Subject: Controller for our bowl and track feeders

Hello,

We build small assembly machines. Each has a vibrating bowl and a linear track, both driven by electromagnets. We need one box that runs both from the mains and sets the strength of each separately. Some feeders are tuned for 50 strokes a second, others for 100. Our mains sags when compressors start, and the feed rate should not follow it.

The bowl draws up to 3 A and the track 1.5 A, from 100 to 230 V, 50 Hz. The cord has a three-pole round coupling, M15 x 1. The feeder cables use M18 x 1, with rings up to 21 mm across. Each feeder also has a sensor plug with 15 contacts (IEC 60807-3, shell E) that needs 100 mA at 24 V. Keep at least 6 mm of surface between mains and sensor circuits.

The box sits on a rigid earthed frame with M4 tapped holes, 82 mm across by 116 mm along. It must stay within 120 x 145 x 65 mm and 600 g. Cables get snagged (100 N) and people lean on the top (200 N).

The air reaches 40 °C and is dusty, and the top is wiped with a damp cloth. The case must stay below 65 °C, with at most 0.1 ohm from earth pin to case. Operators should see both settings at once, press no harder than 5 N, isolate everything with one switch and replace a blown fuse without tools.

We need 3,000 a year, at a middling price. Our workshop does metalwork and electronic assembly. Money runs to one large tool and a few small ones, and wiring is by hand, so it must be done and tested on an open bench.

Regards,
Machine purchasing

---

**What the two feeders ask for**

Together the coils draw 4.5 A, so I rate the outputs at 5 A in all, or 1,100 VA at 220 V. The mechanical cases are a 100 N pull or push on any connector and 200 N on the roof. The thermal case is full current in 40 °C air, which leaves 25 K of rise.

**Changing the voltage within 600 g**

A variable transformer gives a clean wave, but at about 1 kVA it weighs several kilograms. I cut each half wave with a triac instead. Firing on both half waves gives 100 strokes a second, and on one only gives 50. A mains-sensing signal lets the control board fire earlier when the supply sags, as long as the set voltage is below what the mains still gives.

The triacs are insulated 800 V, 16 A types. At 4.5 A and about 1 V they lose 4.5 W. Standing free, a TO-220 rises roughly 60 K per watt, so 3 W in the bowl's triac would mean 180 K. Both are therefore bolted to the case floor, and the case is the heatsink.

**A case that opens over the keypad**

The metal case must spread heat and carry earth. A moulded box does neither, and a closed extruded tube fails on assembly. The displays stand 1.2 mm up into the roof's windows and the key buttons rise 0.5 mm above the roof, so that board cannot slide in from an end.

I split the tube at mid-height into two shells of 6063-T6. One rim has a tongue and the other a groove, so the same section turned over mates with itself. One extrusion die, the large tool, serves both. The body is 106 x 55 x 100 mm with 2 mm walls. The screw channels are open to the inside, so the die needs no hollow core.

The roof is weakest where a display window, lamp window and key hole line up, leaving 43 mm of its 100 mm length. With 200 N at one point there, the moment is 200 x 57 x 45 / 102 = 5,030 N mm. Over 43 x 2² / 6 = 28.7 mm³ that is 175 MPa, just above the 170 MPa or so at which the alloy yields. A palm 60 mm wide takes 200 x 60 / 8 = 1,500 N mm off the moment, which leaves 123 MPa.

**End plates that are also the feet**

Each end is closed by a folded plate of 5052-H32, 2 mm thick at the power end and 1.5 mm at the signal end, whose foot reaches out 13.5 mm. Lasering and braking need no special tool. The longest fitting, the fuse cap, stands out 12.5 mm, so at the power end the foot shields the fittings and adds only 1 mm of length.

The case hangs 3.5 mm above the frame. This lifts the lower screws' countersinks just clear of the power plate's bend, the wider of the two; with the case on the frame they would cut into it. The countersinks are made after bending.

A 100 N pull on the inlet bends the power plate between its corner screws. The weakest line runs through the inlet and fuse holes, where 25.9 mm of plate height remains. The moment is 52.6 N x 46 mm = 2,420 N mm. At 1.5 mm this would give 249 MPa in the bare plate, above its yield of about 190 MPa. The power plate is therefore 2 mm thick, which gives 249 x (1.5 / 2)² = 140 MPa. Through the two outlets only 21.9 mm remains, but they sit nearer the screws: a pull there gives 78.4 x 21 / (21.9 x 2² / 6) = 113 MPa. The clamped flanges and nuts bridge these holes and the fold stiffens the lower edge, which the sums leave out. A 1 mm plate would see four times the stress.

**Mains at one end, sensors at the other**

The power plate carries the two-pole rocker, fuse holder, inlet and two outlets. The signal plate carries only the two sensor sockets. Flats on the round connectors' necks stop them turning.

A single board would put mains parts beside the keys and lift the triacs off the floor. I use two. The power board stands 6 mm above the floor and the control board hangs from the roof, with 35.8 mm between them and a 12-way ribbon to join them. The power board is cut back to leave a wiring bay 70 mm wide and 30 mm deep behind the power plate. The triac tabs lie in this bay, where their nuts can be reached. Their legs are staggered, so that neighbours are 5.2 mm apart on the board instead of 2.54 mm.

A 0.4 mm flame-retardant polycarbonate barrier lies between the mains terminals and the control board. An adhesive polyester sheet covers most of the floor under the power board.

**Keys without holes**

Separate push buttons would need eight seals. One closed polycarbonate film covers the top instead, with eight keys embossed 0.2 mm high over tactile switches. A 0.5 mm spacer is cut away around the keys. A finger closes the 0.2 mm emboss and then the switch's 0.25 mm, so a key sinks 0.45 mm. An opaque film behind the face leaves two display windows and 18 lamp arrows clear. Each channel has a four-digit display, nine lamps and four keys.

The control board hangs from the roof on six standoffs, so it moves with the roof when someone leans on it. The sensor sockets tie its back edge to the signal plate, so the leaning test must include their solder joints.

**Earth through anodised parts**

Anodising insulates, so threads, countersinks and earth seats stay bare. The supply's earth lies first on the power plate's stud, under its own nut. Further leads go to a stud in the floor and another in the roof. From inlet to roof the wires measure 58 + 66 + 108 = 232 mm, which in 0.75 mm² copper is about 5 milliohm before contacts. The signal plate is bonded by its four screws.

**What is bought**

Bought parts include the connectors, rocker, fuse holder, displays, lamp bars, switches, triacs, standoffs, studs and screws. Their catalogue openings set the holes, and the rocker is ordered with snaps for a 2 mm panel. Spacer, barrier, floor sheet and label are cut with cheap steel-rule dies. The backing's arrows are only 0.74 mm apart, so it is cut by laser.

**Order of assembly**

1. Clinch the floor's stud and standoffs, stick in the insulating sheet and bolt down the triacs. Lower the power board over their legs, screw it down, and only then solder the legs, so that they are not strained.
2. Wire and test the power plate on the bench, screw it to the base and plug it in.
3. Fit the roof's earth lead, control board and barrier to the top shell. Connect earth and ribbon and close the case.
4. Add the signal plate, keypad, label and fuse.

**Check against the brief**

- Size: met, 106 x 130.5 x 59.5 mm over feet and keys, within 120 x 145 x 65 mm.
- Mass: met, about 510 g of the 600 g allowed.
- Frame holes: met. The slots are 82 mm apart across and 116.9 mm along, and 5.5 mm wide for M4, which leaves 0.3 mm to spare at each end. The screw below the rocker cannot be reached by a straight driver and needs an angled key.
- Current and supply: designed for 5 A and 85 to 250 V; to be tested, as are both stroke rates and the response to sags.
- Couplings: met, M15 x 1 and M18 x 1. The outlets are 21.5 mm apart, so two 21 mm rings have only 0.5 mm between them and are awkward to grip.
- Sensor ports: the connector is met. The supply is designed for 160 mA each; to be tested.
- Mains separation: laid out for about 7 mm; to be checked on the first boards.
- Case temperature: 4.5 W from the triacs and about 3 W from the supplies, over 0.044 m² at 10 W/m²K, give 17 K. Ignoring the underside gives 23 K, or 63 °C. This is close, and the floor beside the triacs is warmer than the average, so to be tested there.
- Cable pull: holds in the sum, with 140 MPa in the bare plate against a yield of about 190 MPa. A pull on a sensor socket gives the signal plate 73.7 x 25.5 / (44.1 x 1.5² / 6) = 114 MPa. Both are to be tested.
- Leaning: holds in the sum for a palm, but 200 N at a single point reaches yield. The shells' 2 mm walls must become 2.2 mm, which gives 145 MPa, and then be tested.
- Earth: to be tested on every unit.
- Key force: estimated at up to 3.8 N; to be tested. The switch is the only stop, so a hard push goes into it. Someone may lean there, so the load it survives must be found, and a stop added if that is under 200 N.
- Both settings visible, fuse changed by hand: met, by a display for each channel and a screw cap.
- One switch to isolate everything: missed. It cuts both poles to the boards and feeders, but the fuse lies ahead of it and stays live when it is off, so the cord is pulled first. The inlet's live wire must run to the rocker first and the fuse follow it, which leaves the two live wires ahead of the fuse to the protection of the building's supply. The routes and lengths of three wires have to be worked out for this: inlet to rocker, rocker to fuse, and fuse to power board, where the lead must still reach no header but its own. The model below still has the old wiring and can't be released until it is changed. The keypad's legends are still to be designed.
- Wiring and tools: met. All soldered wires belong to the power plate and are done on the bench; in the case, leads are only plugged in or bolted down. The tools are one extrusion die, one embossing tool and four steel-rule dies.
- Dust and wiping: met on the top, whose openings all lie under the film. The seams have no gasket, so the box is not for hosing down. How much dust they let in isn't shown; if a dust test finds it on the boards, they need seals.
- Price: not costed; parts, tools and labour must be priced at 3,000 a year.

Two more weaknesses stay open. There is no mains choke, so noise on the cord must be measured before release. If it is too high, the power board needs a choke, or the buyer must be asked to fit an outside filter. The label covers one seam and must be slit for repair.

design.py (build123d, millimetres) builds the pieces and their assembly, and ends with product, the parts list, where each made piece names the folder of its shop programs. Its other words: bodies: what moves as one, the first standing still; joins: how the copies of a body hold; joints: a tree, each at 0 in the pose drawn; after: joints that move first; cables: drawn only; order: each copy with the way it comes from, and how far; show: about six seconds of the product at work; comes_out: pulls right out; yearly: how many are made in a year; spec: the ratings, loads, sizes and flows of such a product; harnesses: wires and cables with their ends, holds and runs, cut to length.

FILE: design.py
"""Dual-channel variable-voltage controller for vibratory feeders."""
from math import cos, radians, sin

from build123d import *


# Case: two shells of one extruded section
WIDTH, HEIGHT, LENGTH, CORNER = 106, 55, 100, 3
LIFT = 3.5  # air gap under the case
TOP = LIFT + HEIGHT
FLUTE_HEIGHTS, FLUTE_R, FLUTE_DEPTH = (6, 9, 12), 1.5, 0.4
LAND, LAND_DEPTH = 26, 0.3  # recess for the label
WALL = 2
RIM, TONGUE, GROOVE = 3.9, (1.2, 1.4), (1.5, 1.6)  # seam behind the label
PORT_X, PORT_Z, PORT_BOSS, PORT_TOP = 48.5, 3.5, 3, 7  # screw channels
M3, M3_CORE, M3_CLEAR, M3_SINK, TAP_DEPTH = 3, 2.5, 3.4, 5.8, 9
HEAD, HEAD_RIM = 5.6, 0.35  # DIN 965 M3
HEAD_PROUD = HEAD_RIM - (M3_SINK - HEAD) / 2
TAP_MOUTH = 3.8

# End plates
POWER_PLATE, SIGNAL_PLATE = 2, 1.5  # each bent to a radius of its own thickness, the tightest that this alloy bears
POWER_FACE, SIGNAL_FACE = LENGTH / 2 + POWER_PLATE, LENGTH / 2 + SIGNAL_PLATE
FOOT, FOOT_R = 13.5, 7
FOOT_HOLES_Y, FOOT_HOLE, FOOT_SLOT, FOOT_SLOT_X = 6.7, 4, (13, 5.5), 41  # slots for M4 screws
CASE_SCREWS = [(x, z) for z in (LIFT + PORT_Z, TOP - PORT_Z) for x in (-PORT_X, PORT_X)]
UPPER_ROW, LOWER_ROW, INLET_X, OUTLET_X = 42.5, 21, -2.5, 27.5
ROCKER_AT, ROCKER_CUT = (-33.3, 32), (22, 28.5)
FUSE_AT, INLET_AT = (INLET_X, UPPER_ROW), (INLET_X, LOWER_ROW)
OUTLETS_AT = [(OUTLET_X, UPPER_ROW), (OUTLET_X, LOWER_ROW)]  # for plugs whose coupling rings are 21 across at most
FUSE_NECK, SOCKET_NECK, NECK_PLAY = (12, 11), (16, 15), 0.3  # thread and width across its flats
DSUB_POSTS, DSUB_AXIS, DSUB_CUT = 25, 6.3, (19.6, 11.4)  # IEC 60807-3 shell E
POST_THREAD, POST_PITCH, POST_HOLE = 2.84, 0.635, 3.2  # 4-40 UNC

# Keypad: two like channels
CHANNELS = (-23, 23)
OVERLAY, EMBOSS = (94, 82, 4), 0.2
FILM = 0.254
BACKING = 0.025  # opaque film behind the face, which leaves the windows and lamp arrows clear
WINDOW, ROUND_KEY, SQUARE_KEY = (31.5, 13.3, 1.5), 11.5, (14.3, 11.7, 1.2)
ARROW, ARROW_HEAD = (4.8, 1), 1.8
LAMP_PITCH, LAMP_X, LAMP_Y, LAMP_CELLS = 2.54, -14, -4.3, 10
CELL_YS = [((LAMP_CELLS - 1) / 2 - k) * LAMP_PITCH for k in range(LAMP_CELLS)]
LIT_CELLS = (0, 1, 2, 3, 5, 6, 7, 8, 9)  # four parameter lamps, a dark cell, five status lamps
KEY_X = 9.4
WINDOWS = [(x - 0.5, 20.3) for x in CHANNELS]
ROUND_KEYS = [(x + KEY_X, y) for x in CHANNELS for y in (2.2, -11.6)]
SQUARE_KEYS = [(x + side * KEY_X, -26.7) for x in CHANNELS for side in (-1, 1)]
KEYS = ROUND_KEYS + SQUARE_KEYS
LAMP_ROWS = [(x + LAMP_X, LAMP_Y) for x in CHANNELS]
SPACER, KEY_FIELD_R = 0.5, 3  # the buttons end level with the spacer; a key sinks by its emboss and its switch's travel
KEY_FIELD = [(-20.5, -37), (20.5, -37), (20.5, 11), (-1, 11), (-1, -18.5), (-20.5, -18.5)]  # where the overlay flexes
DISPLAY_CUT, LAMP_CUT = (34, 16, 2.5), (12.5, 28, 2.5)  # in the roof
KEY_HOLE, KEY_CUT = 12.5, (15.5, 13, 2.5)  # in the roof, wider than the keys' rims
LABEL, LABEL_T = (99, 25, 1), 0.1

# Boards and what holds them
BOARD = 1.6
STANDOFF, STANDOFF_D, STANDOFF_X, BOARD_HOLE = 8, 4.2, 40.5, 3.2
ROOF_STANDOFFS = [(x, y) for y in (-37.5, 35) for x in (-STANDOFF_X, STANDOFF_X)] + [(x, -4.7) for x in (-3, 41)]
FLOOR_STANDOFFS = [(x, y) for y in (-25, 44.5) for x in (-STANDOFF_X, STANDOFF_X)]
BOARD_BACK, BOARD_R, BAY_WIDTH = 49.5, 1, 70  # both boards leave the wiring bay open between two ears
POWER_BOARD, CONTROL_BOARD = (96, -29, -20), (94, -41.5, -33)  # width, front of the ears, front between them
BARRIER, BARRIER_BACK, BARRIER_T = (CONTROL_BOARD[0], -44, -40.5), -17.5, 0.4  # between mains terminals and control board
BARRIER_HOLE = 6.5  # round the heads of two board screws, which locate the film without squeezing it
POWER_Z, CONTROL_Z, FLOOR = LIFT + STANDOFF, TOP - STANDOFF - BOARD, LIFT + WALL
TRIACS = [(5, -30), (28, -30)]  # tab holes
TRIAC_PINS = [(2.54, 16), (0, 20.5), (-2.54, 16)]  # TO-220 legs, staggered for creepage
SWITCH_PADS = [(x, y) for x in (-2.25, 2.25) for y in (-4, 4)]
LAMP_PINS = [(side * 3.81, -side * y) for side in (-1, 1) for y in CELL_YS]
DISPLAY_PINS = [(side * (k - 2.5) * 2.54, -side * 5.08) for side in (1, -1) for k in range(6)]
DSUB_PEG = 5.3  # board locks behind the flange's face
RIBBON = ["PORT24_B", "PORT24_A", "+5V", "GND", "FIRE_B", "FIRE_A", "AMPS_B", "AMPS_A", "ZERO", "TEMP", "MAINS", "GND"]
RIBBON_AT = [(19.5, 37), (0, 34)]  # headers on the power board and the control board
PLATE_STUD, FLOOR_STUD, ROOF_STUD = (9.5, 30), (40, -42), (0, -37)  # flush, clinched earth studs
M4, STUD_LENGTHS = 4, (15, 10, 8)
LUG, LUG_REACH, LUG_BARREL = 0.8, 11, 3.3
BLADE, BLADE_REACH, BLADE_HEIGHT = (6.3, 0.8), 7.5, 10  # DIN 46244 push-on tabs
WIRE, SLEEVED_WIRE = 2.3, 2.9  # 0.75 mm2
SLEEVE = 4  # how far a shrink sleeve covers the terminal, and the wire
INSULATOR, INSULATOR_T, INSULATOR_Y = (88, 56, 2), 0.25, 11
WASHER, M3_NUT, M4_NUT, TAB = 0.5, (5.5, 2.4), (7, 3.2), 1.3
SIGNAL_Z = CONTROL_Z - DSUB_AXIS
ROCKER_DEPTH, ROCKER_TABS = 17, [(x, y) for y in (0, 10) for x in (5.5, -5.5)]  # live and neutral in, then out
FUSE_TAGS, FUSE_TAG, FUSE_BACK, TAG_END = [(0, 0), (-4.4, 0)], (0.6, 3), -16, -20  # end and side contact
ROCKER_PIVOT, ROCKER_TILT, KEY_TRAVEL = -1.2, 20, 0.25
FUSE_WASHER, FUSE_COLLAR, FUSE_CAP, FUSE_SEAT = 1.2, 4.7, 12.5, -12  # heights over the plate
SOCKET_BACK, CUP_END = -10, -14.5
CONTACTS = [(2.5, 1.5), (-2.5, 1.5), (0, -2.9)]  # live, neutral, earth

UP = (Align.CENTER, Align.CENTER, Align.MIN)
DOWN = (Align.CENTER, Align.CENTER, Align.MAX)
ABOVE = (Align.CENTER, Align.MIN)
BELOW = (Align.CENTER, Align.MAX)


def polar(r, angle):
    return r * cos(radians(angle)), r * sin(radians(angle))


def flute_centres(heights):
    return [(side * (WIDTH / 2 + FLUTE_R - FLUTE_DEPTH), z) for side in (-1, 1) for z in heights]


def shell_section():
    """A channel with a tongue on one rim and a groove in the other, so that it mates with itself."""
    outer, inner, seam = WIDTH / 2, WIDTH / 2 - WALL, HEIGHT / 2
    land, step, boss = outer - LAND_DEPTH, seam - LAND / 2, PORT_X - PORT_BOSS
    with BuildSketch() as section:
        Polygon((0, 0), (outer, 0), (outer, step - LAND_DEPTH), (land, step), (land, seam), (land - RIM, seam),
                (land - RIM, seam - 3), (inner, seam - 5.5), (inner, PORT_TOP), (boss, PORT_TOP), (boss, WALL), (0, WALL), align=None)
        fillet(section.vertices().sort_by_distance((outer, 0))[0], CORNER)
        fillet(section.vertices().sort_by_distance((boss, WALL))[0], 1)
        with Locations((PORT_X, PORT_Z)):
            Circle(M3_CORE / 2, mode=Mode.SUBTRACT)
            Polygon((0, 0), polar(5, 105), polar(6, 135), polar(5, 165), align=None, mode=Mode.SUBTRACT)
        mirror(about=Plane.YZ)
        with Locations(*flute_centres(FLUTE_HEIGHTS)):
            Circle(FLUTE_R, mode=Mode.SUBTRACT)
        with Locations((RIM / 2 - land, seam)):
            Rectangle(*TONGUE, align=ABOVE)
        fillet(section.vertices().group_by(Axis.Y)[-1], 0.4)
        with Locations((land - RIM / 2, seam)):
            Rectangle(*GROOVE, align=BELOW, mode=Mode.SUBTRACT)
    return section.sketch


def tapped_shell():
    with BuildPart() as shell:
        with BuildSketch(Plane.XZ):
            add(shell_section())
        extrude(amount=LENGTH / 2, both=True)
        with Locations(*[Location((x, end * LENGTH / 2, PORT_Z), (-90 * end, 0, 0)) for x in (-PORT_X, PORT_X) for end in (-1, 1)]):
            CounterSinkHole(M3 / 2, TAP_MOUTH / 2, TAP_DEPTH, 90)
    return shell.part


def make_base_shell():
    with BuildPart() as shell:
        add(tapped_shell())
        with Locations(*[Location((*at, 0), (180, 0, 0)) for at in TRIACS]):
            CounterSinkHole(M3_CLEAR / 2, M3_SINK / 2, WALL, 90)
        with Locations(*FLOOR_STANDOFFS):
            Hole(STANDOFF_D / 2)
        with Locations(FLOOR_STUD):
            Hole(M4 / 2)
    return shell.part


def make_top_shell():
    with BuildPart() as shell:
        add(tapped_shell(), rotation=(0, 180, 0))
        with BuildSketch():
            for places, window in ((WINDOWS, DISPLAY_CUT), (LAMP_ROWS, LAMP_CUT), (SQUARE_KEYS, KEY_CUT)):
                with Locations(*places):
                    RectangleRounded(*window)
            with Locations(*ROUND_KEYS):
                Circle(KEY_HOLE / 2)
            with Locations(*ROOF_STANDOFFS):
                Circle(STANDOFF_D / 2)
            with Locations(ROOF_STUD):
                Circle(M4 / 2)
        extrude(amount=-WALL, mode=Mode.SUBTRACT)
    return shell.part


def neck(d, flats, play=0):
    with BuildSketch() as section:
        Circle((d + play) / 2)
        Rectangle(flats + play, 2 * d, mode=Mode.INTERSECT)
    return section.sketch


def d_shape(width, height):
    """The outline of a D-sub shell, wide side down."""
    with BuildSketch() as shape:
        Trapezoid(width + 0.8, height, 80)
        fillet(shape.vertices(), 2.5)
    return shape.sketch


def power_cutouts():
    with BuildSketch() as cutouts:
        with Locations(ROCKER_AT):
            Rectangle(*ROCKER_CUT)
        with Locations(FUSE_AT):
            add(neck(*FUSE_NECK, NECK_PLAY))
        with Locations(INLET_AT, *OUTLETS_AT):
            add(neck(*SOCKET_NECK, NECK_PLAY))
    return cutouts.sketch


def signal_cutouts():
    with BuildSketch() as cutouts:
        with Locations(*[(x, SIGNAL_Z) for x in CHANNELS]):
            add(d_shape(*DSUB_CUT))
            with GridLocations(DSUB_POSTS, 0, 2, 1):
                Circle(POST_HOLE / 2)
    return cutouts.sketch


def plate_upright(cutouts, thickness):
    """The plate above its bend; its edges follow the flutes of the shells."""
    with BuildSketch() as upright:
        with Locations((0, TOP)):
            Rectangle(WIDTH, TOP - 2 * thickness, align=BELOW)
        fillet(upright.vertices().group_by(Axis.Y)[-1], CORNER)
        with Locations(*flute_centres([z for h in FLUTE_HEIGHTS for z in (LIFT + h, TOP - h)])):
            Circle(FLUTE_R, mode=Mode.SUBTRACT)
        add(cutouts, mode=Mode.SUBTRACT)
    return upright.sketch


def plate_foot(thickness):
    with BuildSketch() as foot:
        with Locations((0, -thickness)):
            Rectangle(WIDTH, FOOT - thickness, align=BELOW)
        fillet(foot.vertices().group_by(Axis.Y)[0], FOOT_R)
        with Locations((0, -FOOT_HOLES_Y)):
            Circle(FOOT_HOLE / 2, mode=Mode.SUBTRACT)
            with GridLocations(2 * FOOT_SLOT_X, 0, 2, 1):
                SlotOverall(*FOOT_SLOT, mode=Mode.SUBTRACT)
    return foot.sketch


def end_plate(cutouts, thickness):
    with BuildPart() as plate:
        with BuildSketch(Plane.YZ):
            with Locations((-thickness, 2 * thickness)):
                Circle(2 * thickness)
                Circle(thickness, mode=Mode.SUBTRACT)
                Rectangle(FOOT, FOOT, align=(Align.MIN, Align.MAX), mode=Mode.INTERSECT)
        extrude(amount=WIDTH / 2, both=True)
        extrude(Plane.XZ * plate_upright(cutouts, thickness), thickness, dir=(0, 1, 0))
        extrude(plate_foot(thickness), thickness, dir=(0, 0, 1))
        with Locations(*[Plane.XZ.location * Pos(at) for at in CASE_SCREWS]):
            CounterSinkHole(M3_CLEAR / 2, M3_SINK / 2, thickness, 90)
    return plate.part


def make_power_plate():
    with BuildPart() as plate:
        add(end_plate(power_cutouts(), POWER_PLATE))
        with Locations(Plane.XZ.location * Pos(PLATE_STUD)):
            Hole(M4 / 2)
    return plate.part


def make_signal_plate():
    return end_plate(signal_cutouts(), SIGNAL_PLATE)


def make_overlay_backing():
    tip, shaft, barb = ARROW[0] / 2, ARROW[1] / 2, ARROW_HEAD / 2
    root = tip - ARROW_HEAD
    with BuildPart() as backing:
        with BuildSketch():
            RectangleRounded(*OVERLAY)
            with Locations(*WINDOWS):
                RectangleRounded(*WINDOW, mode=Mode.SUBTRACT)
            with Locations(*LAMP_ROWS), Locations(*[(0, CELL_YS[k]) for k in LIT_CELLS]):
                Polygon((-tip, -shaft), (root, -shaft), (root, -barb), (tip, 0), (root, barb), (root, shaft), (-tip, shaft),
                        align=None, mode=Mode.SUBTRACT)
        extrude(amount=BACKING)
    return backing.part


def key_pillows(z):
    """The eight embossed keys, standing on height z."""
    with BuildPart() as pillows:
        with BuildSketch(Plane.XY.offset(z)):
            with Locations(*ROUND_KEYS):
                Circle(ROUND_KEY / 2)
            with Locations(*SQUARE_KEYS):
                RectangleRounded(*SQUARE_KEY)
        extrude(amount=EMBOSS, taper=45)
    return pillows.part


def make_overlay():
    with BuildPart() as overlay:
        add(film(OVERLAY, FILM))
        add(key_pillows(FILM))
        add(key_pillows(0), mode=Mode.SUBTRACT)
    return overlay.part


def film(outline, thickness):
    with BuildPart() as sheet:
        with BuildSketch():
            RectangleRounded(*outline)
        extrude(amount=thickness)
    return sheet.part


def make_key_spacer():
    with BuildPart() as spacer:
        add(film(OVERLAY, SPACER))
        with BuildSketch() as fields:
            with Locations(*[(x, 0) for x in CHANNELS]):
                Polygon(*KEY_FIELD, align=None)
            fillet(fields.vertices(), KEY_FIELD_R)
        extrude(amount=SPACER, mode=Mode.SUBTRACT)
    return spacer.part


def make_rating_label():
    return film(LABEL, LABEL_T)


def make_insulator():
    return film(INSULATOR, INSULATOR_T)


def eared(width, ears, front, back=BOARD_BACK):
    """The corners of an outline with an ear at each side of the wiring bay."""
    half = [(BAY_WIDTH / 2, front), (BAY_WIDTH / 2, ears), (width / 2, ears), (width / 2, back)]
    return half + [(-x, y) for x, y in reversed(half)]


def screwed_sheet(corners, thickness, holes, d=BOARD_HOLE):
    with BuildPart() as sheet:
        with BuildSketch() as outline:
            Polygon(*corners, align=None)
            fillet(outline.vertices(), BOARD_R)
        extrude(amount=thickness)
        with Locations(*holes):
            Hole(d / 2)
    return sheet.part


def make_barrier():
    return screwed_sheet(eared(*BARRIER, BARRIER_BACK), BARRIER_T, ROOF_STANDOFFS[:2], BARRIER_HOLE)


def make_power_board():
    with BuildPart() as board:
        add(screwed_sheet(eared(*POWER_BOARD), BOARD, FLOOR_STANDOFFS))
        with Locations(*TRIACS), Locations(*TRIAC_PINS):
            Hole(0.6)
    return board.part


def make_control_board():
    with BuildPart() as board:
        add(screwed_sheet(eared(*CONTROL_BOARD), BOARD, ROOF_STANDOFFS))
        with Locations(*[(x, LENGTH / 2 - DSUB_PEG) for x in CHANNELS]), GridLocations(DSUB_POSTS, 0, 2, 1):
            Hole(BOARD_HOLE / 2)
        for places, pins in ((LAMP_ROWS, LAMP_PINS), (WINDOWS, DISPLAY_PINS)):
            with Locations(*places), Locations(*pins):
                Hole(0.5)
    return board.part


# Bought parts. Those in the power plate have its outer face at z = 0; their inner springs and contacts are left out
def make_rocker_housing():
    width, length = ROCKER_CUT
    with BuildPart() as housing:
        Box(25, 31, 2.2, align=UP)
        chamfer(housing.faces().sort_by(Axis.Z)[-1].edges(), 0.6)
        Box(width - 0.3, length - 0.3, ROCKER_DEPTH, align=DOWN)
        with BuildSketch(Plane.YZ):  # snap wedges
            Polygon((length / 2 - 0.2, -POWER_PLATE), (length / 2 - 0.2, -11), (length / 2 + 0.5, -POWER_PLATE - 0.1), align=None)
            mirror(about=Plane.YZ)
        extrude(amount=5, both=True)
        with Locations((0, 0, -8)):
            Box(19.2, 24.4, 12, align=UP, mode=Mode.SUBTRACT)
        with Locations((0, 0, ROCKER_PIVOT)):
            Cylinder(0.85, 21, rotation=(0, 90, 0), mode=Mode.SUBTRACT)
        with Locations((0, 0, -ROCKER_DEPTH)), Locations(*ROCKER_TABS):
            Box(*BLADE, 9, align=DOWN)
    return housing.part


def make_rocker():
    radius = 11.8
    x, z = polar(radius, 38)
    with BuildPart() as rocker:
        with BuildSketch(Plane.YZ):
            with BuildLine():
                ThreePointArc((x, z), (0, z - 0.3), (-x, z))
                RadiusArc((-x, z), (-radius, 0), -radius)
                Polyline((-radius, 0), (0, -3), (radius, 0))
                RadiusArc((radius, 0), (x, z), -radius)
            make_face()
        extrude(amount=9.4, both=True)
        fillet(rocker.edges().filter_by(Axis.X).group_by(Axis.Z)[-1], 0.5)
        Cylinder(0.8, 20.8, rotation=(0, 90, 0))
    return rocker.part


def make_fuse_holder():
    with BuildPart() as holder:
        with Locations((0, 0, FUSE_WASHER)):
            Cylinder(7.4, FUSE_COLLAR - FUSE_WASHER, align=UP)
        fillet(holder.edges().sort_by(Axis.Z)[-1], 0.8)
        extrude(Pos(0, 0, FUSE_WASHER) * neck(*FUSE_NECK), -10)
        Cylinder(5, -FUSE_BACK, align=DOWN)
        with Locations((0, 0, FUSE_BACK)), Locations(*FUSE_TAGS):
            Box(*FUSE_TAG, FUSE_BACK - TAG_END, align=DOWN)
        with Locations((0, 0, FUSE_COLLAR)):
            CounterBoreHole(2.75, 4, 6, FUSE_COLLAR - FUSE_SEAT)
    return holder.part


def make_fuse_cap():
    with BuildPart() as cap:
        with Locations((0, 0, FUSE_COLLAR)):
            Cylinder(5.7, FUSE_CAP - FUSE_COLLAR, align=UP)
            fillet(cap.edges().sort_by(Axis.Z)[-1], 0.5)
            with PolarLocations(5.8, 24):  # grip ribs
                Cylinder(0.5, FUSE_CAP - FUSE_COLLAR - 0.8, align=UP, mode=Mode.SUBTRACT)
            Cylinder(4, 5, align=DOWN)
        with Locations((0, 0, FUSE_SEAT)):
            Cylinder(2.6, 20, align=UP, mode=Mode.SUBTRACT)
    return cap.part


def make_fuse():  # IEC 60127, 5 x 20
    with BuildPart() as fuse:
        Cylinder(2.4, 20, align=UP)
        with Locations((0, 0, 0), (0, 0, 15)):
            Cylinder(2.6, 5, align=UP)
    return fuse.part


def round_connector(flange, thread, front, bore):
    with BuildPart() as body:
        Cylinder(flange / 2, 2, align=UP)
        chamfer(body.edges().sort_by(Axis.Z)[-1], 0.4)
        Cylinder(thread / 2, front, align=UP)
        with BuildSketch(Plane.XZ):  # the coupling thread as rings
            with Locations(*[(thread / 2, front - k) for k in range(int(front) - 2)]):
                RegularPolygon(0.4, 4)
        revolve(axis=Axis.Z, mode=Mode.SUBTRACT)
        with Locations((0, 0, front)):
            Hole(bore / 2, front - 0.5)
        extrude(neck(*SOCKET_NECK), SOCKET_BACK)
        with Locations(*CONTACTS):
            Hole(1)
    return body.part


def make_inlet():
    with BuildPart() as inlet:
        add(round_connector(18.5, 15, 7, 12.6))
        with Locations((0, 6.2, 0)):  # key
            Box(1.6, 1.4, 6.5, align=UP)
    return inlet.part


def make_inlet_pins():
    with BuildPart() as pins:
        with Locations((0, 0, CUP_END)), Locations(*CONTACTS):
            Cylinder(1, 5.5 - CUP_END, align=UP)
        fillet(pins.edges().group_by(Axis.Z)[-1], 0.8)
        with Locations((0, 0, 0.5), (0, 0, SOCKET_BACK - 0.5)), Locations(*CONTACTS):  # collars
            Cylinder(1.2, 0.5, align=UP)
    return pins.part


def make_outlet_contacts():
    with BuildPart() as contacts:
        with Locations((0, 0, CUP_END)), Locations(*CONTACTS):
            Cylinder(1, 1 - CUP_END, align=UP)
        with Locations((0, 0, 0.5)), Locations(*CONTACTS):
            add(ring(1.9, 2.8, 7.5))
        with Locations((0, 0, SOCKET_BACK)), Locations(*CONTACTS):  # collars
            Cylinder(1.2, 0.5, align=DOWN)
    return contacts.part


def make_outlet():
    with BuildPart() as outlet:
        add(round_connector(20, 18, 11.3, 14.5))
        with BuildSketch():
            Circle(5.7)
            with Locations(*CONTACTS):
                Circle(1.4, mode=Mode.SUBTRACT)
            with Locations((0, 5.7)):  # keyway
                Circle(1, mode=Mode.SUBTRACT)
        extrude(amount=11)
        with Locations((0, 0, 11)), PolarLocations(3.8, 2, 210, 240):  # moulded dimples
            Hole(0.9, 0.4)
    return outlet.part


def make_socket_nut():  # turned from behind by a tube spanner with two pegs
    with BuildPart() as round_nut:
        add(ring(SOCKET_NECK[0], 20, 3))
        with Locations((0, 0, 3)), PolarLocations(9, 4):
            Box(4, 2, 1.2, align=DOWN, mode=Mode.SUBTRACT)
    return round_nut.part


def shrink_sleeve(terminal, wire):
    """Shrunk over a soldered joint: it grips the terminal above z = 0, and the wire's insulation below."""
    with BuildPart() as sleeve:
        Cylinder(wire / 2 + 0.45, 2 * SLEEVE)
        Cylinder(wire / 2, SLEEVE, align=DOWN, mode=Mode.SUBTRACT)
        extrude(terminal, SLEEVE, mode=Mode.SUBTRACT)
    return sleeve.part


def make_signal_socket():
    with BuildPart() as socket:
        Box(30.8, 2 * DSUB_AXIS, 9, align=DOWN)
        with BuildSketch():
            add(d_shape(16.3, 7.9))
            with Locations((0.57, 2), (-0.57, 0), (0.57, -2)), GridLocations(2.29, 0, 5, 1):
                Circle(0.5, mode=Mode.SUBTRACT)
        extrude(amount=6)
        with GridLocations(DSUB_POSTS, 0, 2, 1):
            Hole(POST_THREAD / 2, 6)
            with Locations((0, DSUB_AXIS, -DSUB_PEG)):
                Cylinder(1.5, 6, rotation=(90, 0, 0))
    return socket.part


def make_jack_post():
    with BuildPart() as post:
        add(nut(POST_THREAD, 4.75, 4.8))
        with Locations((0, 0, -6)):
            Cylinder(POST_THREAD / 2, 6.8, align=UP)
    return post.part


def make_triac():  # TO-220 with its legs bent up, bedded in thermal paste
    with BuildPart() as triac:
        with Locations((0, 4.9, 0)):
            Box(10, 15.4, TAB, align=UP)
        with Locations((0, 8.2, 0)):
            Box(10, 8.8, 4.5, align=UP)
        Hole(1.85)
        for x, y in TRIAC_PINS:
            with Locations((x, y + 0.25, 2.5)):
                Box(0.8, y - 12, 0.5, align=(Align.CENTER, Align.MAX, Align.MIN))
                Box(0.8, 0.5, 5.5, align=(Align.CENTER, Align.MAX, Align.MIN))
    return triac.part


def make_display():
    with BuildPart() as display:
        Box(30, 14, 7.2, align=UP)
        with BuildSketch(Plane.XY.offset(7.2)), GridLocations(7.5, 0, 4, 1):
            with GridLocations(0, 4.2, 1, 3):
                Rectangle(3.2, 0.8)
            with GridLocations(4.4, 4.2, 2, 2):
                Rectangle(0.8, 3.4)
        extrude(amount=-0.1, mode=Mode.SUBTRACT)
        with Locations(*DISPLAY_PINS):
            Cylinder(0.3, 3, align=DOWN)
    return display.part


def make_lamp_bar():  # each lamp lies in a reflector cell of its own
    with BuildPart() as bar:
        Box(10.1, LAMP_CELLS * LAMP_PITCH, 7, align=UP)
        with Locations(*[(0, y, 7) for y in CELL_YS]):
            Box(5, 1.8, 0.1, align=DOWN, mode=Mode.SUBTRACT)
        with Locations(*LAMP_PINS):
            Cylinder(0.3, 3, align=DOWN)
    return bar.part


def make_key_switch():
    with BuildPart() as switch:
        Box(6, 6, 3.5, align=UP)
        with Locations((0, 0, 3.5)):
            Hole(1.85, 0.8 + KEY_TRAVEL)
        with Locations(*[(x, 0) for x, _ in SWITCH_PADS[::2]]):  # terminals
            Box(0.7, 9, 0.3, align=UP)
    return switch.part


def make_key_button():
    with BuildPart() as button:
        with Locations((0, 0, 2.7)):
            Cylinder(1.75, 5.8, align=UP)
        chamfer(button.edges().sort_by(Axis.Z)[-1], 0.15)
    return button.part


def make_earth_lug():
    with BuildPart() as lug:
        with BuildSketch():
            Circle(4)
            Rectangle(6.8, 2.8, align=(Align.MIN, Align.CENTER))
            Circle(2.15, mode=Mode.SUBTRACT)
        extrude(amount=LUG)
        with Locations(Location((LUG_REACH, 0, LUG_BARREL / 2 - 0.1), (0, -90, 0))):
            add(ring(LUG_BARREL - 2 * LUG, LUG_BARREL, 4.8))
    return lug.part


def make_earth_tab():
    width, thickness = BLADE
    with BuildPart() as tab:
        with BuildSketch():
            Circle(4)
            Rectangle(BLADE_REACH, width, align=(Align.MIN, Align.CENTER))
            Circle(2.15, mode=Mode.SUBTRACT)
        extrude(amount=thickness)
        with Locations((BLADE_REACH, 0)):
            Box(thickness, width, BLADE_HEIGHT, align=UP)
    return tab.part


def stud(length):
    with BuildPart() as shank:
        Cylinder(M4 / 2, length, align=UP)
        chamfer(shank.edges().sort_by(Axis.Z)[-1], 0.45)
    return shank.part


def cross_recess(span, z):
    with BuildPart() as recess:
        with Locations((0, 0, z)):
            Box(span, span / 4, span / 2, align=DOWN)
            Box(span / 4, span, span / 2, align=DOWN)
            Cone(span / 5, span / 2, span / 2, align=DOWN, mode=Mode.INTERSECT)
    return recess.part


def make_case_screw():
    with BuildPart() as screw:
        Cylinder(M3 / 2, 8, align=DOWN)
        Cylinder(HEAD / 2, HEAD_RIM, align=DOWN)
        with Locations((0, 0, -HEAD_RIM)):
            Cone(M3 / 2, HEAD / 2, (HEAD - M3) / 2, align=DOWN)
        add(cross_recess(M3 + 0.2, 0), mode=Mode.SUBTRACT)
    return screw.part


def make_board_screw():
    with BuildPart() as screw:
        Cylinder(2.85, 1.65, align=UP)
        fillet(screw.edges().sort_by(Axis.Z)[-1], 1.3)
        Cylinder(M3 / 2, 6, align=DOWN)
        with BuildSketch(Plane.XY.offset(1.65)):
            RegularPolygon(1, 6, major_radius=False)
        extrude(amount=-1.1, mode=Mode.SUBTRACT)
    return screw.part


def nut(d, flats, height):
    with BuildPart() as hexagon:
        with BuildSketch():
            RegularPolygon(flats / 2, 6, major_radius=False)
            Circle(d / 2, mode=Mode.SUBTRACT)
        extrude(amount=height)
    return hexagon.part


def ring(bore, outside, height):
    with BuildPart() as tube:
        Cylinder(outside / 2, height, align=UP)
        Hole(bore / 2)
    return tube.part


def front(at, out=0):
    """A place on the power plate."""
    return Location((at[0], -POWER_FACE - out, at[1]), (90, 0, 0))


def back(at, out=0):
    """A place on the signal plate."""
    return Location((at[0], SIGNAL_FACE + out, at[1]), (90, 180, 0))


def earth_stack(seat, *levels):
    """Places of an earth stud's toothed washers, eyes and nuts. Each level lists the angles of the eyes that one nut clamps."""
    washers, eyes, nuts, z = [seat], [], [], WASHER
    for angles in levels:
        for angle in angles:
            eyes.append(seat * Location((0, 0, z), (0, 0, angle)))
            z += LUG
        washers.append(seat * Pos(0, 0, z))
        nuts.append(seat * Pos(0, 0, z + WASHER))
        z += WASHER + M4_NUT[1]
    return washers, eyes, nuts


# The supply's earth lies first on the power plate's stud, under a nut of its own; each shell has its own stud and lead
INWARD = Rot(0, 180, 0)
STUDS = [front(PLATE_STUD) * INWARD, Pos(*FLOOR_STUD, LIFT), Pos(*ROOF_STUD, TOP) * INWARD]
STACKS = [earth_stack(STUDS[0] * Pos(0, 0, POWER_PLATE), [255], [170, 100]),
          earth_stack(STUDS[1] * Pos(0, 0, WALL), [180, 90]),
          earth_stack(STUDS[2] * Pos(0, 0, WALL), [205])]
WASHER_PLACES, EYES, NUT_PLACES = (sum(places, []) for places in zip(*STACKS))
INLET_LUG, FEEDER_LUG, PLATE_TAB, FLOOR_LUG, FLOOR_TAB, ROOF_LUG = EYES
CUPS = [front(at, CUP_END) * Pos(pin) for pin in CONTACTS for at in (INLET_AT, *OUTLETS_AT)]
TAGS = [front(FUSE_AT, TAG_END) * Pos(tag) for tag in FUSE_TAGS]
BOARD_SCREWS = [Pos(*at, CONTROL_Z) * INWARD for at in ROOF_STANDOFFS]
BOARD_SCREWS += [Pos(*at, POWER_Z + BOARD) for at in FLOOR_STANDOFFS]
STANDOFFS = [Pos(*at, TOP) * INWARD for at in ROOF_STANDOFFS] + [Pos(*at, LIFT) for at in FLOOR_STANDOFFS]

if __name__ == "__main__":
    case_screw, board_screw = make_case_screw(), make_board_screw()
    outlet, signal_socket, jack_post, triac = make_outlet(), make_signal_socket(), make_jack_post(), make_triac()
    display, key_switch, key_button = make_display(), make_key_switch(), make_key_button()
    assembly = Compound(children=[
        Location((0, 0, LIFT)) * make_base_shell(),  # Base shell-1
        Location((0, 0, TOP)) * make_top_shell(),  # Top shell-1
        Location((0, -POWER_FACE, 0)) * make_power_plate(),  # Power plate-1
        Location((0, SIGNAL_FACE, 0), (0, 0, 180)) * make_signal_plate(),  # Signal plate-1
        *[end(at, HEAD_PROUD) * case_screw for end in (front, back) for at in CASE_SCREWS],  # Case screw
        Location((0, 0, TOP)) * make_key_spacer(),  # Key spacer-1
        Location((0, 0, TOP + SPACER)) * make_overlay_backing(),  # Overlay backing-1
        Location((0, 0, TOP + SPACER + BACKING)) * make_overlay(),  # Overlay-1
        Location((LAND_DEPTH - WIDTH / 2, 0, LIFT + HEIGHT / 2), (90, -90, 0)) * make_rating_label(),  # Rating label-1
        front(ROCKER_AT) * make_rocker_housing(),  # Rocker housing-1
        front(ROCKER_AT, ROCKER_PIVOT) * Rot(ROCKER_TILT, 0, 0) * make_rocker(),  # Rocker-1
        front(FUSE_AT) * ring(12.2, 16.5, FUSE_WASHER),  # Fuse washer-1
        front(FUSE_AT) * make_fuse_holder(),  # Fuse holder-1
        front(FUSE_AT, -POWER_PLATE - 2) * nut(FUSE_NECK[0], 14, 2),  # Fuse nut-1
        front(FUSE_AT) * make_fuse_cap(),  # Fuse cap-1
        front(FUSE_AT, FUSE_SEAT) * make_fuse(),  # Fuse-1
        front(INLET_AT) * make_inlet(),  # Inlet-1
        front(INLET_AT) * make_inlet_pins(),  # Inlet pins-1
        *[front(at) * outlet for at in OUTLETS_AT],  # Outlet
        *[front(at) * make_outlet_contacts() for at in OUTLETS_AT],  # Outlet contacts
        *[front(at, -POWER_PLATE) * INWARD * make_socket_nut() for at in (INLET_AT, *OUTLETS_AT)],  # Socket nut
        *[place * shrink_sleeve(Circle(1), SLEEVED_WIRE) for place in CUPS[:6]],  # Pin sleeve
        *[place * shrink_sleeve(Circle(1), WIRE) for place in CUPS[6:]],  # Earth sleeve
        *[place * shrink_sleeve(Rectangle(*FUSE_TAG), SLEEVED_WIRE) for place in TAGS],  # Tag sleeve
        Location((0, INSULATOR_Y, FLOOR)) * make_insulator(),  # Insulator-1
        Location((0, 0, POWER_Z)) * make_power_board(),  # Power board-1
        *[Location((*at, FLOOR)) * triac for at in TRIACS],  # Triac
        *[Location((*at, LIFT - HEAD_PROUD), (180, 0, 0)) * case_screw for at in TRIACS],  # Triac screw
        *[Location((*at, FLOOR + TAB)) * ring(3.2, 7, WASHER) for at in TRIACS],  # Wave washer
        *[Location((*at, FLOOR + TAB + WASHER)) * nut(M3, *M3_NUT) for at in TRIACS],  # Triac nut
        STUDS[0] * stud(STUD_LENGTHS[0]),  # Earth stud-1
        STUDS[1] * stud(STUD_LENGTHS[1]),  # Floor stud-1
        STUDS[2] * stud(STUD_LENGTHS[2]),  # Roof stud-1
        *[place * ring(4.3, 8, WASHER) for place in WASHER_PLACES],  # Toothed washer
        *[place * nut(M4, *M4_NUT) for place in NUT_PLACES],  # Earth nut
        *[place * make_earth_lug() for place in (INLET_LUG, FEEDER_LUG, FLOOR_LUG, ROOF_LUG)],  # Earth lug
        *[place * make_earth_tab() for place in (PLATE_TAB, FLOOR_TAB)],  # Earth tab
        *[place * ring(M3, STANDOFF_D, STANDOFF) for place in STANDOFFS],  # Standoff
        Location((0, 0, CONTROL_Z)) * make_control_board(),  # Control board-1
        Location((0, 0, CONTROL_Z - BARRIER_T)) * make_barrier(),  # Barrier-1
        *[place * board_screw for place in BOARD_SCREWS],  # Board screw
        *[Location((*at, CONTROL_Z + BOARD)) * make_lamp_bar() for at in LAMP_ROWS],  # Lamp bar
        *[Location((*at, CONTROL_Z + BOARD)) * display for at in WINDOWS],  # Display
        *[Location((*at, CONTROL_Z + BOARD)) * key_switch for at in KEYS],  # Key switch
        *[Location((*at, CONTROL_Z + BOARD)) * key_button for at in KEYS],  # Key button
        *[back((x, SIGNAL_Z), -SIGNAL_PLATE) * signal_socket for x in CHANNELS],  # Signal socket
        *[back((x + side * DSUB_POSTS / 2, SIGNAL_Z)) * jack_post for x in CHANNELS for side in (-1, 1)],  # Jack post
    ])


def copies(name, *numbers):
    return [f"{name}-{n}" for n in numbers]


def thread(male, d, pitch, start, end, x=0):
    return {"male": male, "d": d, "pitch": pitch, "from": [x, 0, start], "to": [x, 0, end]}


def made(folder, material, finish, **more):
    return {"folder": folder, "material": material, "finish": finish, **more}


def bought(name, material, finish, grams, *threads):
    return {"bought": name, "material": material, "finish": finish, "grams": grams, "threads": list(threads)}


def put(names, way, travel=20):
    return {"put": names, "from": way, "travel": travel}


def on_rocker(*tabs):
    """Fully insulated, locking push-on receptacles."""
    points = [(front(ROCKER_AT, -ROCKER_DEPTH - 7) * Pos(tab)).position for tab in tabs]
    return {"on": "Rocker housing-1", "by": "spade 6.3", "at": sum(points, Vector()) / len(points), "out": BEHIND, "row": [1, 0, 0], "pins": dict(enumerate(points, 1))}


def on_tab(n, place, after):
    tab = Plane(place)
    return {"on": f"Earth tab-{n}", "by": "spade 6.3", "at": tab.from_local_coords((BLADE_REACH, 0, BLADE_HEIGHT - 2)), "out": tab.z_dir, "row": tab.y_dir, "after": after}


def crimp(n, place, on):
    lug = Plane(place)
    mouth = lug.from_local_coords((LUG_REACH, 0, LUG_BARREL / 2))
    return {"on": on, "drawn": f"Earth lug-{n}", "by": "ring M4", "at": mouth, "out": lug.x_dir, "row": lug.z_dir}


def header(ref, keyed):
    return {"board": "Power board-1", "ref": ref, "keyed": keyed, "after": "Case screw-1"}


def harness(name, runs, *wires, after="Earth nut-2"):
    """Wires of 0.75 mm2, each as net, from, to and colour. Mains wires run in a sleeve, as a second insulation."""
    stops = [stop for run in runs for stop in run if isinstance(stop, str)]
    earth = wires[0][0] == "PE"
    return {"name": name, "after": after, "ends": {s: ENDS[s] for s in stops if s in ENDS}, "holds": {s: HOLDS[s] for s in stops if s in HOLDS},
            "runs": runs if earth else [{"via": run, "cover": "sleeve"} for run in runs],
            "wires": [[net, a, b, f"0.75 mm2 {colour}", 0 if earth else 5] for net, a, b, colour in wires]}


def sleeved(end):
    """A run's way from a soldered joint through its shrink sleeve."""
    return [end, SLEEVE - 2, f"{end} sleeve"]


def earth(a, b):
    return "PE", f"{a}.1", f"{b}.1", "green-yellow"


GOLD = "#d9b648 anodised aluminium"
ROCKER = "lit high rocker switch 31 x 25, cut-out 28.5 x 22 in a 2 mm panel, 2-pole, 16 A, 250 V"
HOLDER = "panel fuse holder 5 x 20 with screw cap, 250 V 10 A"
INLET = "round mains inlet, M15x1 coupling, 3 pins, 250 V 10 A"
OUTLET = "round panel socket, M18x1 coupling, 3 female contacts, 250 V 10 A"
TACTILE = "tactile switch 6 x 6 x 8.5, surface mount, 1 N"
OVER, UNDER, AHEAD, BEHIND = [0, 0, 1], [0, 0, -1], [0, -1, 0], [0, 1, 0]
EACH_KEY, IN_ROOF, IN_FLOOR = range(1, len(KEYS) + 1), range(1, len(ROOF_STANDOFFS) + 1), range(len(ROOF_STANDOFFS) + 1, len(STANDOFFS) + 1)
SLEEVES = copies("Pin sleeve", *range(1, 7)) + copies("Earth sleeve", 1, 2, 3) + copies("Tag sleeve", 1, 2)
CONNECTORS = {"inlet": "Inlet pins-1", "A": "Outlet contacts-1", "B": "Outlet contacts-2"}
SOLDERED = [(f"{name} {pole}", copy) for pole in ("L", "N", "PE") for name, copy in CONNECTORS.items()]
SOLDERED += [("fuse end", "Fuse holder-1"), ("fuse side", "Fuse holder-1")]
ENDS = {
    **{name: {"on": copy, "by": "solder", "at": place.position, "out": BEHIND} for (name, copy), place in zip(SOLDERED, CUPS + TAGS)},
    "rocker L": on_rocker(ROCKER_TABS[0]), "rocker N": on_rocker(ROCKER_TABS[1]), "rocker out": on_rocker(*ROCKER_TABS[2:]),
    "J1": header("J1", "the only one that the rocker's lead reaches"), "J2": header("J2", "three ways"), "J3": header("J3", "four ways"),
    "inlet lug": crimp(1, INLET_LUG, "Earth stud-1"), "feeder lug": crimp(2, FEEDER_LUG, "Earth stud-1"),
    "floor lug": crimp(3, FLOOR_LUG, "Floor stud-1"), "roof lug": crimp(4, ROOF_LUG, "Roof stud-1"),
    "plate tab": on_tab(1, PLATE_TAB, "Case screw-1"), "floor tab": on_tab(2, FLOOR_TAB, "Board screw-1"),
}
HOLDS = {f"{name} sleeve": {"by": sleeve, "at": place.position + (0, SLEEVE - 1, 0), "along": BEHIND}
         for (name, _), sleeve, place in zip(SOLDERED, SLEEVES, CUPS + TAGS)}

product = {
    "name": "Dual vibratory feeder controller",
    "yearly": 3000,
    "pieces": {
        "Base shell": made("base_shell", "aluminium 6063-T6", GOLD),
        "Top shell": made("top_shell", "aluminium 6063-T6", GOLD),
        "Power plate": made("power_plate", "aluminium 5052-H32", GOLD),
        "Signal plate": made("signal_plate", "aluminium 5052-H32", GOLD),
        "Overlay": made("overlay", "PC", "clear", flexible=True),
        "Overlay backing": made("overlay_backing", "PET", "#c3cad6 plastic", flexible=True),
        "Key spacer": made("key_spacer", "PET", "clear"),
        "Rating label": made("rating_label", "PET", "#c3cad6 plastic"),
        "Insulator": made("insulator", "PET", "white plastic"),
        "Barrier": made("barrier", "PC V0", "black plastic"),
        "Power board": made("power_board", "FR4", "green"),
        "Control board": made("control_board", "FR4", "green"),
        "Rocker housing": bought(ROCKER, "pa66", "black plastic", 11.2),
        "Rocker": bought(ROCKER, "pc", "#d0303c plastic", 3.8),
        "Fuse holder": bought(HOLDER, "phenolic", "black plastic", 6, thread(True, 12, 1, 0, -8.8), thread(False, 8, 1, FUSE_COLLAR, FUSE_COLLAR - 6)),
        "Fuse cap": bought(HOLDER, "phenolic", "black plastic", 2, thread(True, 8, 1, FUSE_COLLAR, FUSE_COLLAR - 5)),
        "Fuse washer": bought("plastic washer 12.2 x 16.5 x 1.2", "nylon", "#c9c4b8 plastic", 0.2),
        "Fuse nut": bought("thin panel nut M12x1, hexagon 14, 2 thick, brass", "brass", "nickel", 1, thread(False, 12, 1, 0, 2)),
        "Fuse": bought("cartridge fuse 5 x 20, quick-acting, 6.3 A 250 V", "ceramic", "white", 1),
        "Inlet": bought(INLET, "pa66", "black plastic", 4, thread(True, 16, 1, 0, SOCKET_BACK), thread(True, 15, 1, 2, 7)),
        "Inlet pins": bought(INLET, "brass", "nickel", 1.6),
        "Outlet": bought(OUTLET, "pa66", "black plastic", 6, thread(True, 16, 1, 0, SOCKET_BACK), thread(True, 18, 1, 2, 11.3)),
        "Outlet contacts": bought(OUTLET, "brass", "brass", 1.9),
        "Socket nut": bought("slotted round panel nut M16x1, 20 wide, 3 thick, brass", "brass", "nickel", 3, thread(False, 16, 1, 0, 3)),
        "Pin sleeve": bought("adhesive-lined heat-shrink sleeve 4.8 x 8, 3:1, 600 V", "polyolefin", "black plastic", 0.04),
        "Earth sleeve": bought("adhesive-lined heat-shrink sleeve 4.8 x 8, 3:1, green", "polyolefin", "green plastic", 0.04),
        "Tag sleeve": bought("adhesive-lined heat-shrink sleeve 6 x 8, 3:1, 600 V", "polyolefin", "black plastic", 0.07),
        "Signal socket": bought("D-sub socket, 15 contacts in three rows, right-angle", "pbt", "black plastic", 9,
                                *[thread(False, POST_THREAD, POST_PITCH, 0, -6, side * DSUB_POSTS / 2) for side in (-1, 1)]),
        "Jack post": bought("D-sub jack post 4-40", "brass", "nickel", 0.8, thread(True, POST_THREAD, POST_PITCH, 0, -6), thread(False, POST_THREAD, POST_PITCH, 4.8, 0.8)),
        "Triac": bought("triac BTA16-800CW, insulated TO-220, 800 V 16 A", "copper and epoxy", "black plastic", 2.3),
        "Display": bought("red LED display, 4 digits 0.36 inch, common cathode", "epoxy", "#7a1424 plastic", 3.5),
        "Lamp bar": bought("LED bar graph, 10 segments, green and red, 25.4 x 10.1 x 7", "epoxy", "#60666e plastic", 2),
        "Key switch": bought(TACTILE, "pa6", "black plastic", 0.25),
        "Key button": bought(TACTILE, "pom", "black plastic", 0.07),
        # Case and board screws are set with thread locker
        "Case screw": bought("cross-recessed countersunk screw DIN 965 M3x8", "steel", "nickel", 0.5, thread(True, M3, 0.5, -1.7, -8)),
        "Triac screw": bought("cross-recessed countersunk screw DIN 965 M3x8", "steel", "nickel", 0.5, thread(True, M3, 0.5, -1.7, -8)),
        "Board screw": {"bought": "ISO7380 M3x6"},
        "Standoff": {"bought": "STANDOFF M3x8"},
        "Earth stud": {"bought": "STUD M4x15"},
        "Floor stud": {"bought": "STUD M4x10"},
        "Roof stud": {"bought": "STUD M4x8"},
        "Earth tab": bought("angled push-on tab 6.3 x 0.8 with M4 eye", "brass", "tin", 0.8),
        "Toothed washer": bought("toothed lock washer DIN 6797 M4", "spring steel", "zinc steel", 0.1),
        "Earth lug": bought("bare crimp ring terminal M4, 0.5-1.5 mm2", "copper, tinned", "tin", 0.6),
        "Wave washer": {"bought": "DIN137 M3"},
        "Triac nut": {"bought": "ISO4032 M3"},
        "Earth nut": {"bought": "ISO4032 M4"},
    },
    "bodies": {"case": ["Base shell-1"], "rocker": ["Rocker-1"], "fuse cap": ["Fuse cap-1", "Fuse-1"],
               **{f"button {n}": [f"Key button-{n}"] for n in EACH_KEY}},
    "joins": [
        ["Insulator-1", "Base shell-1", "glue"],
        ["Rating label-1", "Base shell-1", "glue"], ["Rating label-1", "Top shell-1", "glue"],
        ["Rocker housing-1", "Power plate-1", "snap"], ["Barrier-1", "Control board-1", "glue"],
        ["Key spacer-1", "Top shell-1", "glue"], ["Overlay backing-1", "Key spacer-1", "glue"], ["Overlay-1", "Overlay backing-1", "glue"],
        ["Earth stud-1", "Power plate-1", "press"],
        *[[part, "Base shell-1", "press"] for part in ("Floor stud-1", *copies("Standoff", *IN_FLOOR))],
        *[[part, "Top shell-1", "press"] for part in ("Roof stud-1", *copies("Standoff", *IN_ROOF))],
        *[[sleeve, copy, "glue"] for sleeve, (_, copy) in zip(SLEEVES, SOLDERED)],
        *[[f"Triac-{n}", "Power board-1", "solder"] for n in (1, 2)],
        *[[f"{part}-{n}", "Control board-1", "solder"] for part in ("Display", "Lamp bar", "Signal socket") for n in (1, 2)],
        *[[f"Key switch-{n}", "Control board-1", "solder"] for n in EACH_KEY],
    ],
    "joints": [
        {"name": "power", "type": "hinge", "on": "case", "moves": "rocker", "at": front(ROCKER_AT, ROCKER_PIVOT).position, "axis": [-1, 0, 0], "range": [0, 2 * ROCKER_TILT]},
        {"name": "fuse cap", "type": "screw", "on": "case", "moves": "fuse cap", "at": front(FUSE_AT).position, "axis": AHEAD, "pitch": 1, "range": [0, 1800], "comes_out": True},
        *[{"name": f"key {n}", "type": "slide", "on": "case", "moves": f"button {n}", "at": [*at, TOP], "axis": UNDER, "range": [0, KEY_TRAVEL]} for n, at in enumerate(KEYS, 1)],
    ],
    "harnesses": [
        # The power end is wired and tested on the bench; in the case it is only plugged in
        harness("Live", [[*sleeved("inlet L"), 36, [-1, -20, 32], *sleeved("fuse end")[::-1]]], ("L_IN", "inlet L.1", "fuse end.1", "brown")),
        harness("Fused live", [[*sleeved("fuse side"), 56, [-8, -15, 40], [-12, -3, 37], [-22, -2, 37], [-27, -8, 35], "rocker L"]], ("L_FUSED", "fuse side.1", "rocker L.1", "brown")),
        harness("Neutral", [[*sleeved("inlet N"), 70, [-12, -23, 22], [-30, -21, 20], [-40, -14, 20], [-41, -8, 26], "rocker N"]], ("N_IN", "inlet N.1", "rocker N.1", "blue")),
        harness("Switched mains", [["rocker out", 38, [-30, -7, 42], [-20, -8, 42], "J1"]], ("L", "rocker out.1", "J1.1", "brown"), ("N", "rocker out.2", "J1.3", "blue")),
        harness("Output A", [[*sleeved("A L"), 54, [25, -12, 42], [19, 3, 39], "J2"], [*sleeved("A N"), 46, [21, -14, 42], "J2"]],
                ("OUT_A", "J2.1", "A L.1", "black"), ("N", "J2.3", "A N.1", "blue")),
        harness("Output B", [[*sleeved("B L"), 62, [33, -17, 30], [38, 0, 40], "J3"], [*sleeved("B N"), 54, [29, -17, 29], [37, -5, 38], "J3"]],
                ("OUT_B", "J3.1", "B L.1", "black"), ("N", "J3.4", "B N.1", "blue")),
        harness("Earth", [[*sleeved("inlet PE"), 58, [3, -24, 17], [10, -30, 15], [13, -41, 11], "inlet lug"]], earth("inlet PE", "inlet lug")),
        harness("Feeder earths", [[*sleeved("A PE"), 50, [33, -24, 37], [38, -32, 33], [30, -39, 32], "feeder lug"],
                                  [*sleeved("B PE"), 66, [21, -24, 20], [19, -27, 28], [31, -33, 28], [29, -40, 31], "feeder lug"]],
                earth("A PE", "feeder lug"), earth("B PE", "feeder lug")),
        # The signal plate carries no mains part; four screws in bare countersinks bond it to the two shells
        harness("Base earth", [["floor lug", 66, [19, -37, 8], [16, -24, 21], [13, -14, 31], "plate tab"]], earth("floor lug", "plate tab"), after="Earth nut-3"),
        harness("Lid earth", [["roof lug", 108, [30, -44, 54], [42, -46, 45], [48, -30, 41], [47, -16, 35], [39, -15, 38], [40, -28, 41], "floor tab"]], earth("roof lug", "floor tab"), after="Earth nut-4"),
        {"name": "Ribbon", "after": "Case screw-1", "ends": {"a": {"board": "Power board-1", "ref": "J4", "exit": [1, 0, 0]}, "b": {"board": "Control board-1", "ref": "J3", "exit": [1, 0, 0]}},
         "runs": [["a", 84, [38, 36, 29], [25, 33, 36], "b"]],
         "cables": [{"kind": "ribbon 12-way", "from": "a", "to": "b", "cores": [[net, str(n), str(n), "grey", 0.3 if net in RIBBON[:4] else 0.02] for n, net in enumerate(RIBBON, 1)]}]},
    ],
    "order": [
        {"put": ["Base shell-1"]},
        put(["Floor stud-1", *copies("Standoff", *IN_FLOOR)], UNDER),
        put(["Insulator-1"], OVER, 40),
        put(copies("Triac", 1, 2), OVER, 40),
        put(copies("Triac screw", 1, 2), UNDER),
        put(copies("Wave washer", 1, 2), OVER, 40),
        put(copies("Triac nut", 1, 2), OVER, 40),
        put(["Power board-1"], OVER, 40),
        put(copies("Board screw", *IN_FLOOR), OVER, 40),  # the triacs' legs are soldered from above once these are tight
        *[put([part], OVER, 40) for part in ("Toothed washer-4", "Earth lug-3", "Earth tab-2", "Toothed washer-5", "Earth nut-3")],
        {"group": "power end", "steps": [
            {"put": ["Power plate-1"]},
            put(["Earth stud-1"], AHEAD),
            put(["Rocker housing-1", "Rocker-1"], AHEAD, 40),
            put(["Fuse washer-1"], AHEAD),
            put(["Fuse holder-1"], AHEAD, 40),
            put(["Inlet-1", "Inlet pins-1"], AHEAD),
            *[put([f"Outlet-{n}", f"Outlet contacts-{n}"], AHEAD) for n in (1, 2)],
            put(["Fuse nut-1", *copies("Socket nut", 1, 2, 3)], BEHIND, 30),
            put(SLEEVES, BEHIND),
            *[put([part], BEHIND) for part in ("Toothed washer-1", "Earth lug-1", "Toothed washer-2", "Earth nut-1",
                                               "Earth lug-2", "Earth tab-1", "Toothed washer-3", "Earth nut-2")]]},
        put(["@power end"], AHEAD, 40),
        put(copies("Case screw", 1, 2), AHEAD),
        {"group": "lid", "steps": [
            {"put": ["Top shell-1"]},
            put(["Roof stud-1", *copies("Standoff", *IN_ROOF)], OVER),
            *[put([part], UNDER, 40) for part in ("Toothed washer-6", "Earth lug-4", "Toothed washer-7", "Earth nut-4")],
            {"group": "controls", "steps": [
                {"put": ["Control board-1"]},
                put(copies("Display", 1, 2) + copies("Lamp bar", 1, 2), OVER),
                *[put([f"Key switch-{n}", f"Key button-{n}"], OVER) for n in EACH_KEY],
                put(copies("Signal socket", 1, 2), UNDER),
                put(["Barrier-1"], UNDER)]},
            put(["@controls"], UNDER, 40),
            put(copies("Board screw", *IN_ROOF), UNDER, 30)]},
        put(["@lid"], OVER, 40),
        put(copies("Case screw", 3, 4), AHEAD),
        put(["Signal plate-1"], BEHIND),
        put(copies("Case screw", 5, 6, 7, 8) + copies("Jack post", 1, 2, 3, 4), BEHIND),
        {"group": "keypad", "steps": [{"put": ["Key spacer-1"]}, put(["Overlay backing-1"], OVER), put(["Overlay-1"], OVER)]},
        put(["@keypad"], OVER),
        put(["Rating label-1"], [-1, 0, 0]),
        put(["Fuse-1"], AHEAD, 30),
        put(["Fuse cap-1"], AHEAD),
    ],
    "show": [
        {"move": {"power": 2 * ROCKER_TILT}, "seconds": 1},
        {"light": True, "seconds": 1},
        *[{"move": {f"key {n}": depth}, "seconds": 0.4} for n in (5, 1, 7, 3) for depth in (KEY_TRAVEL, 0)],
    ],
    "spec": {"size": [106, 130.5, 59.5], "grams": 510, "volts": 220, "watts": 1100,  # nominal mass; the watts are both outputs' VA
             "mates": [["Inlet-1", "M15x1"], ["Outlet-1", "M18x1"], ["Outlet-2", "M18x1"], ["Power plate-1", "holes 82"], ["Signal plate-1", "holes 82"]],
             "loads": [*[{"on": plugged, "newtons": 100, "way": way} for plugged in ("Inlet-1", "Outlet-1", "Outlet-2") for way in (AHEAD, BEHIND)],
                       {"on": "Top shell-1", "newtons": 200, "way": UNDER}]},
}
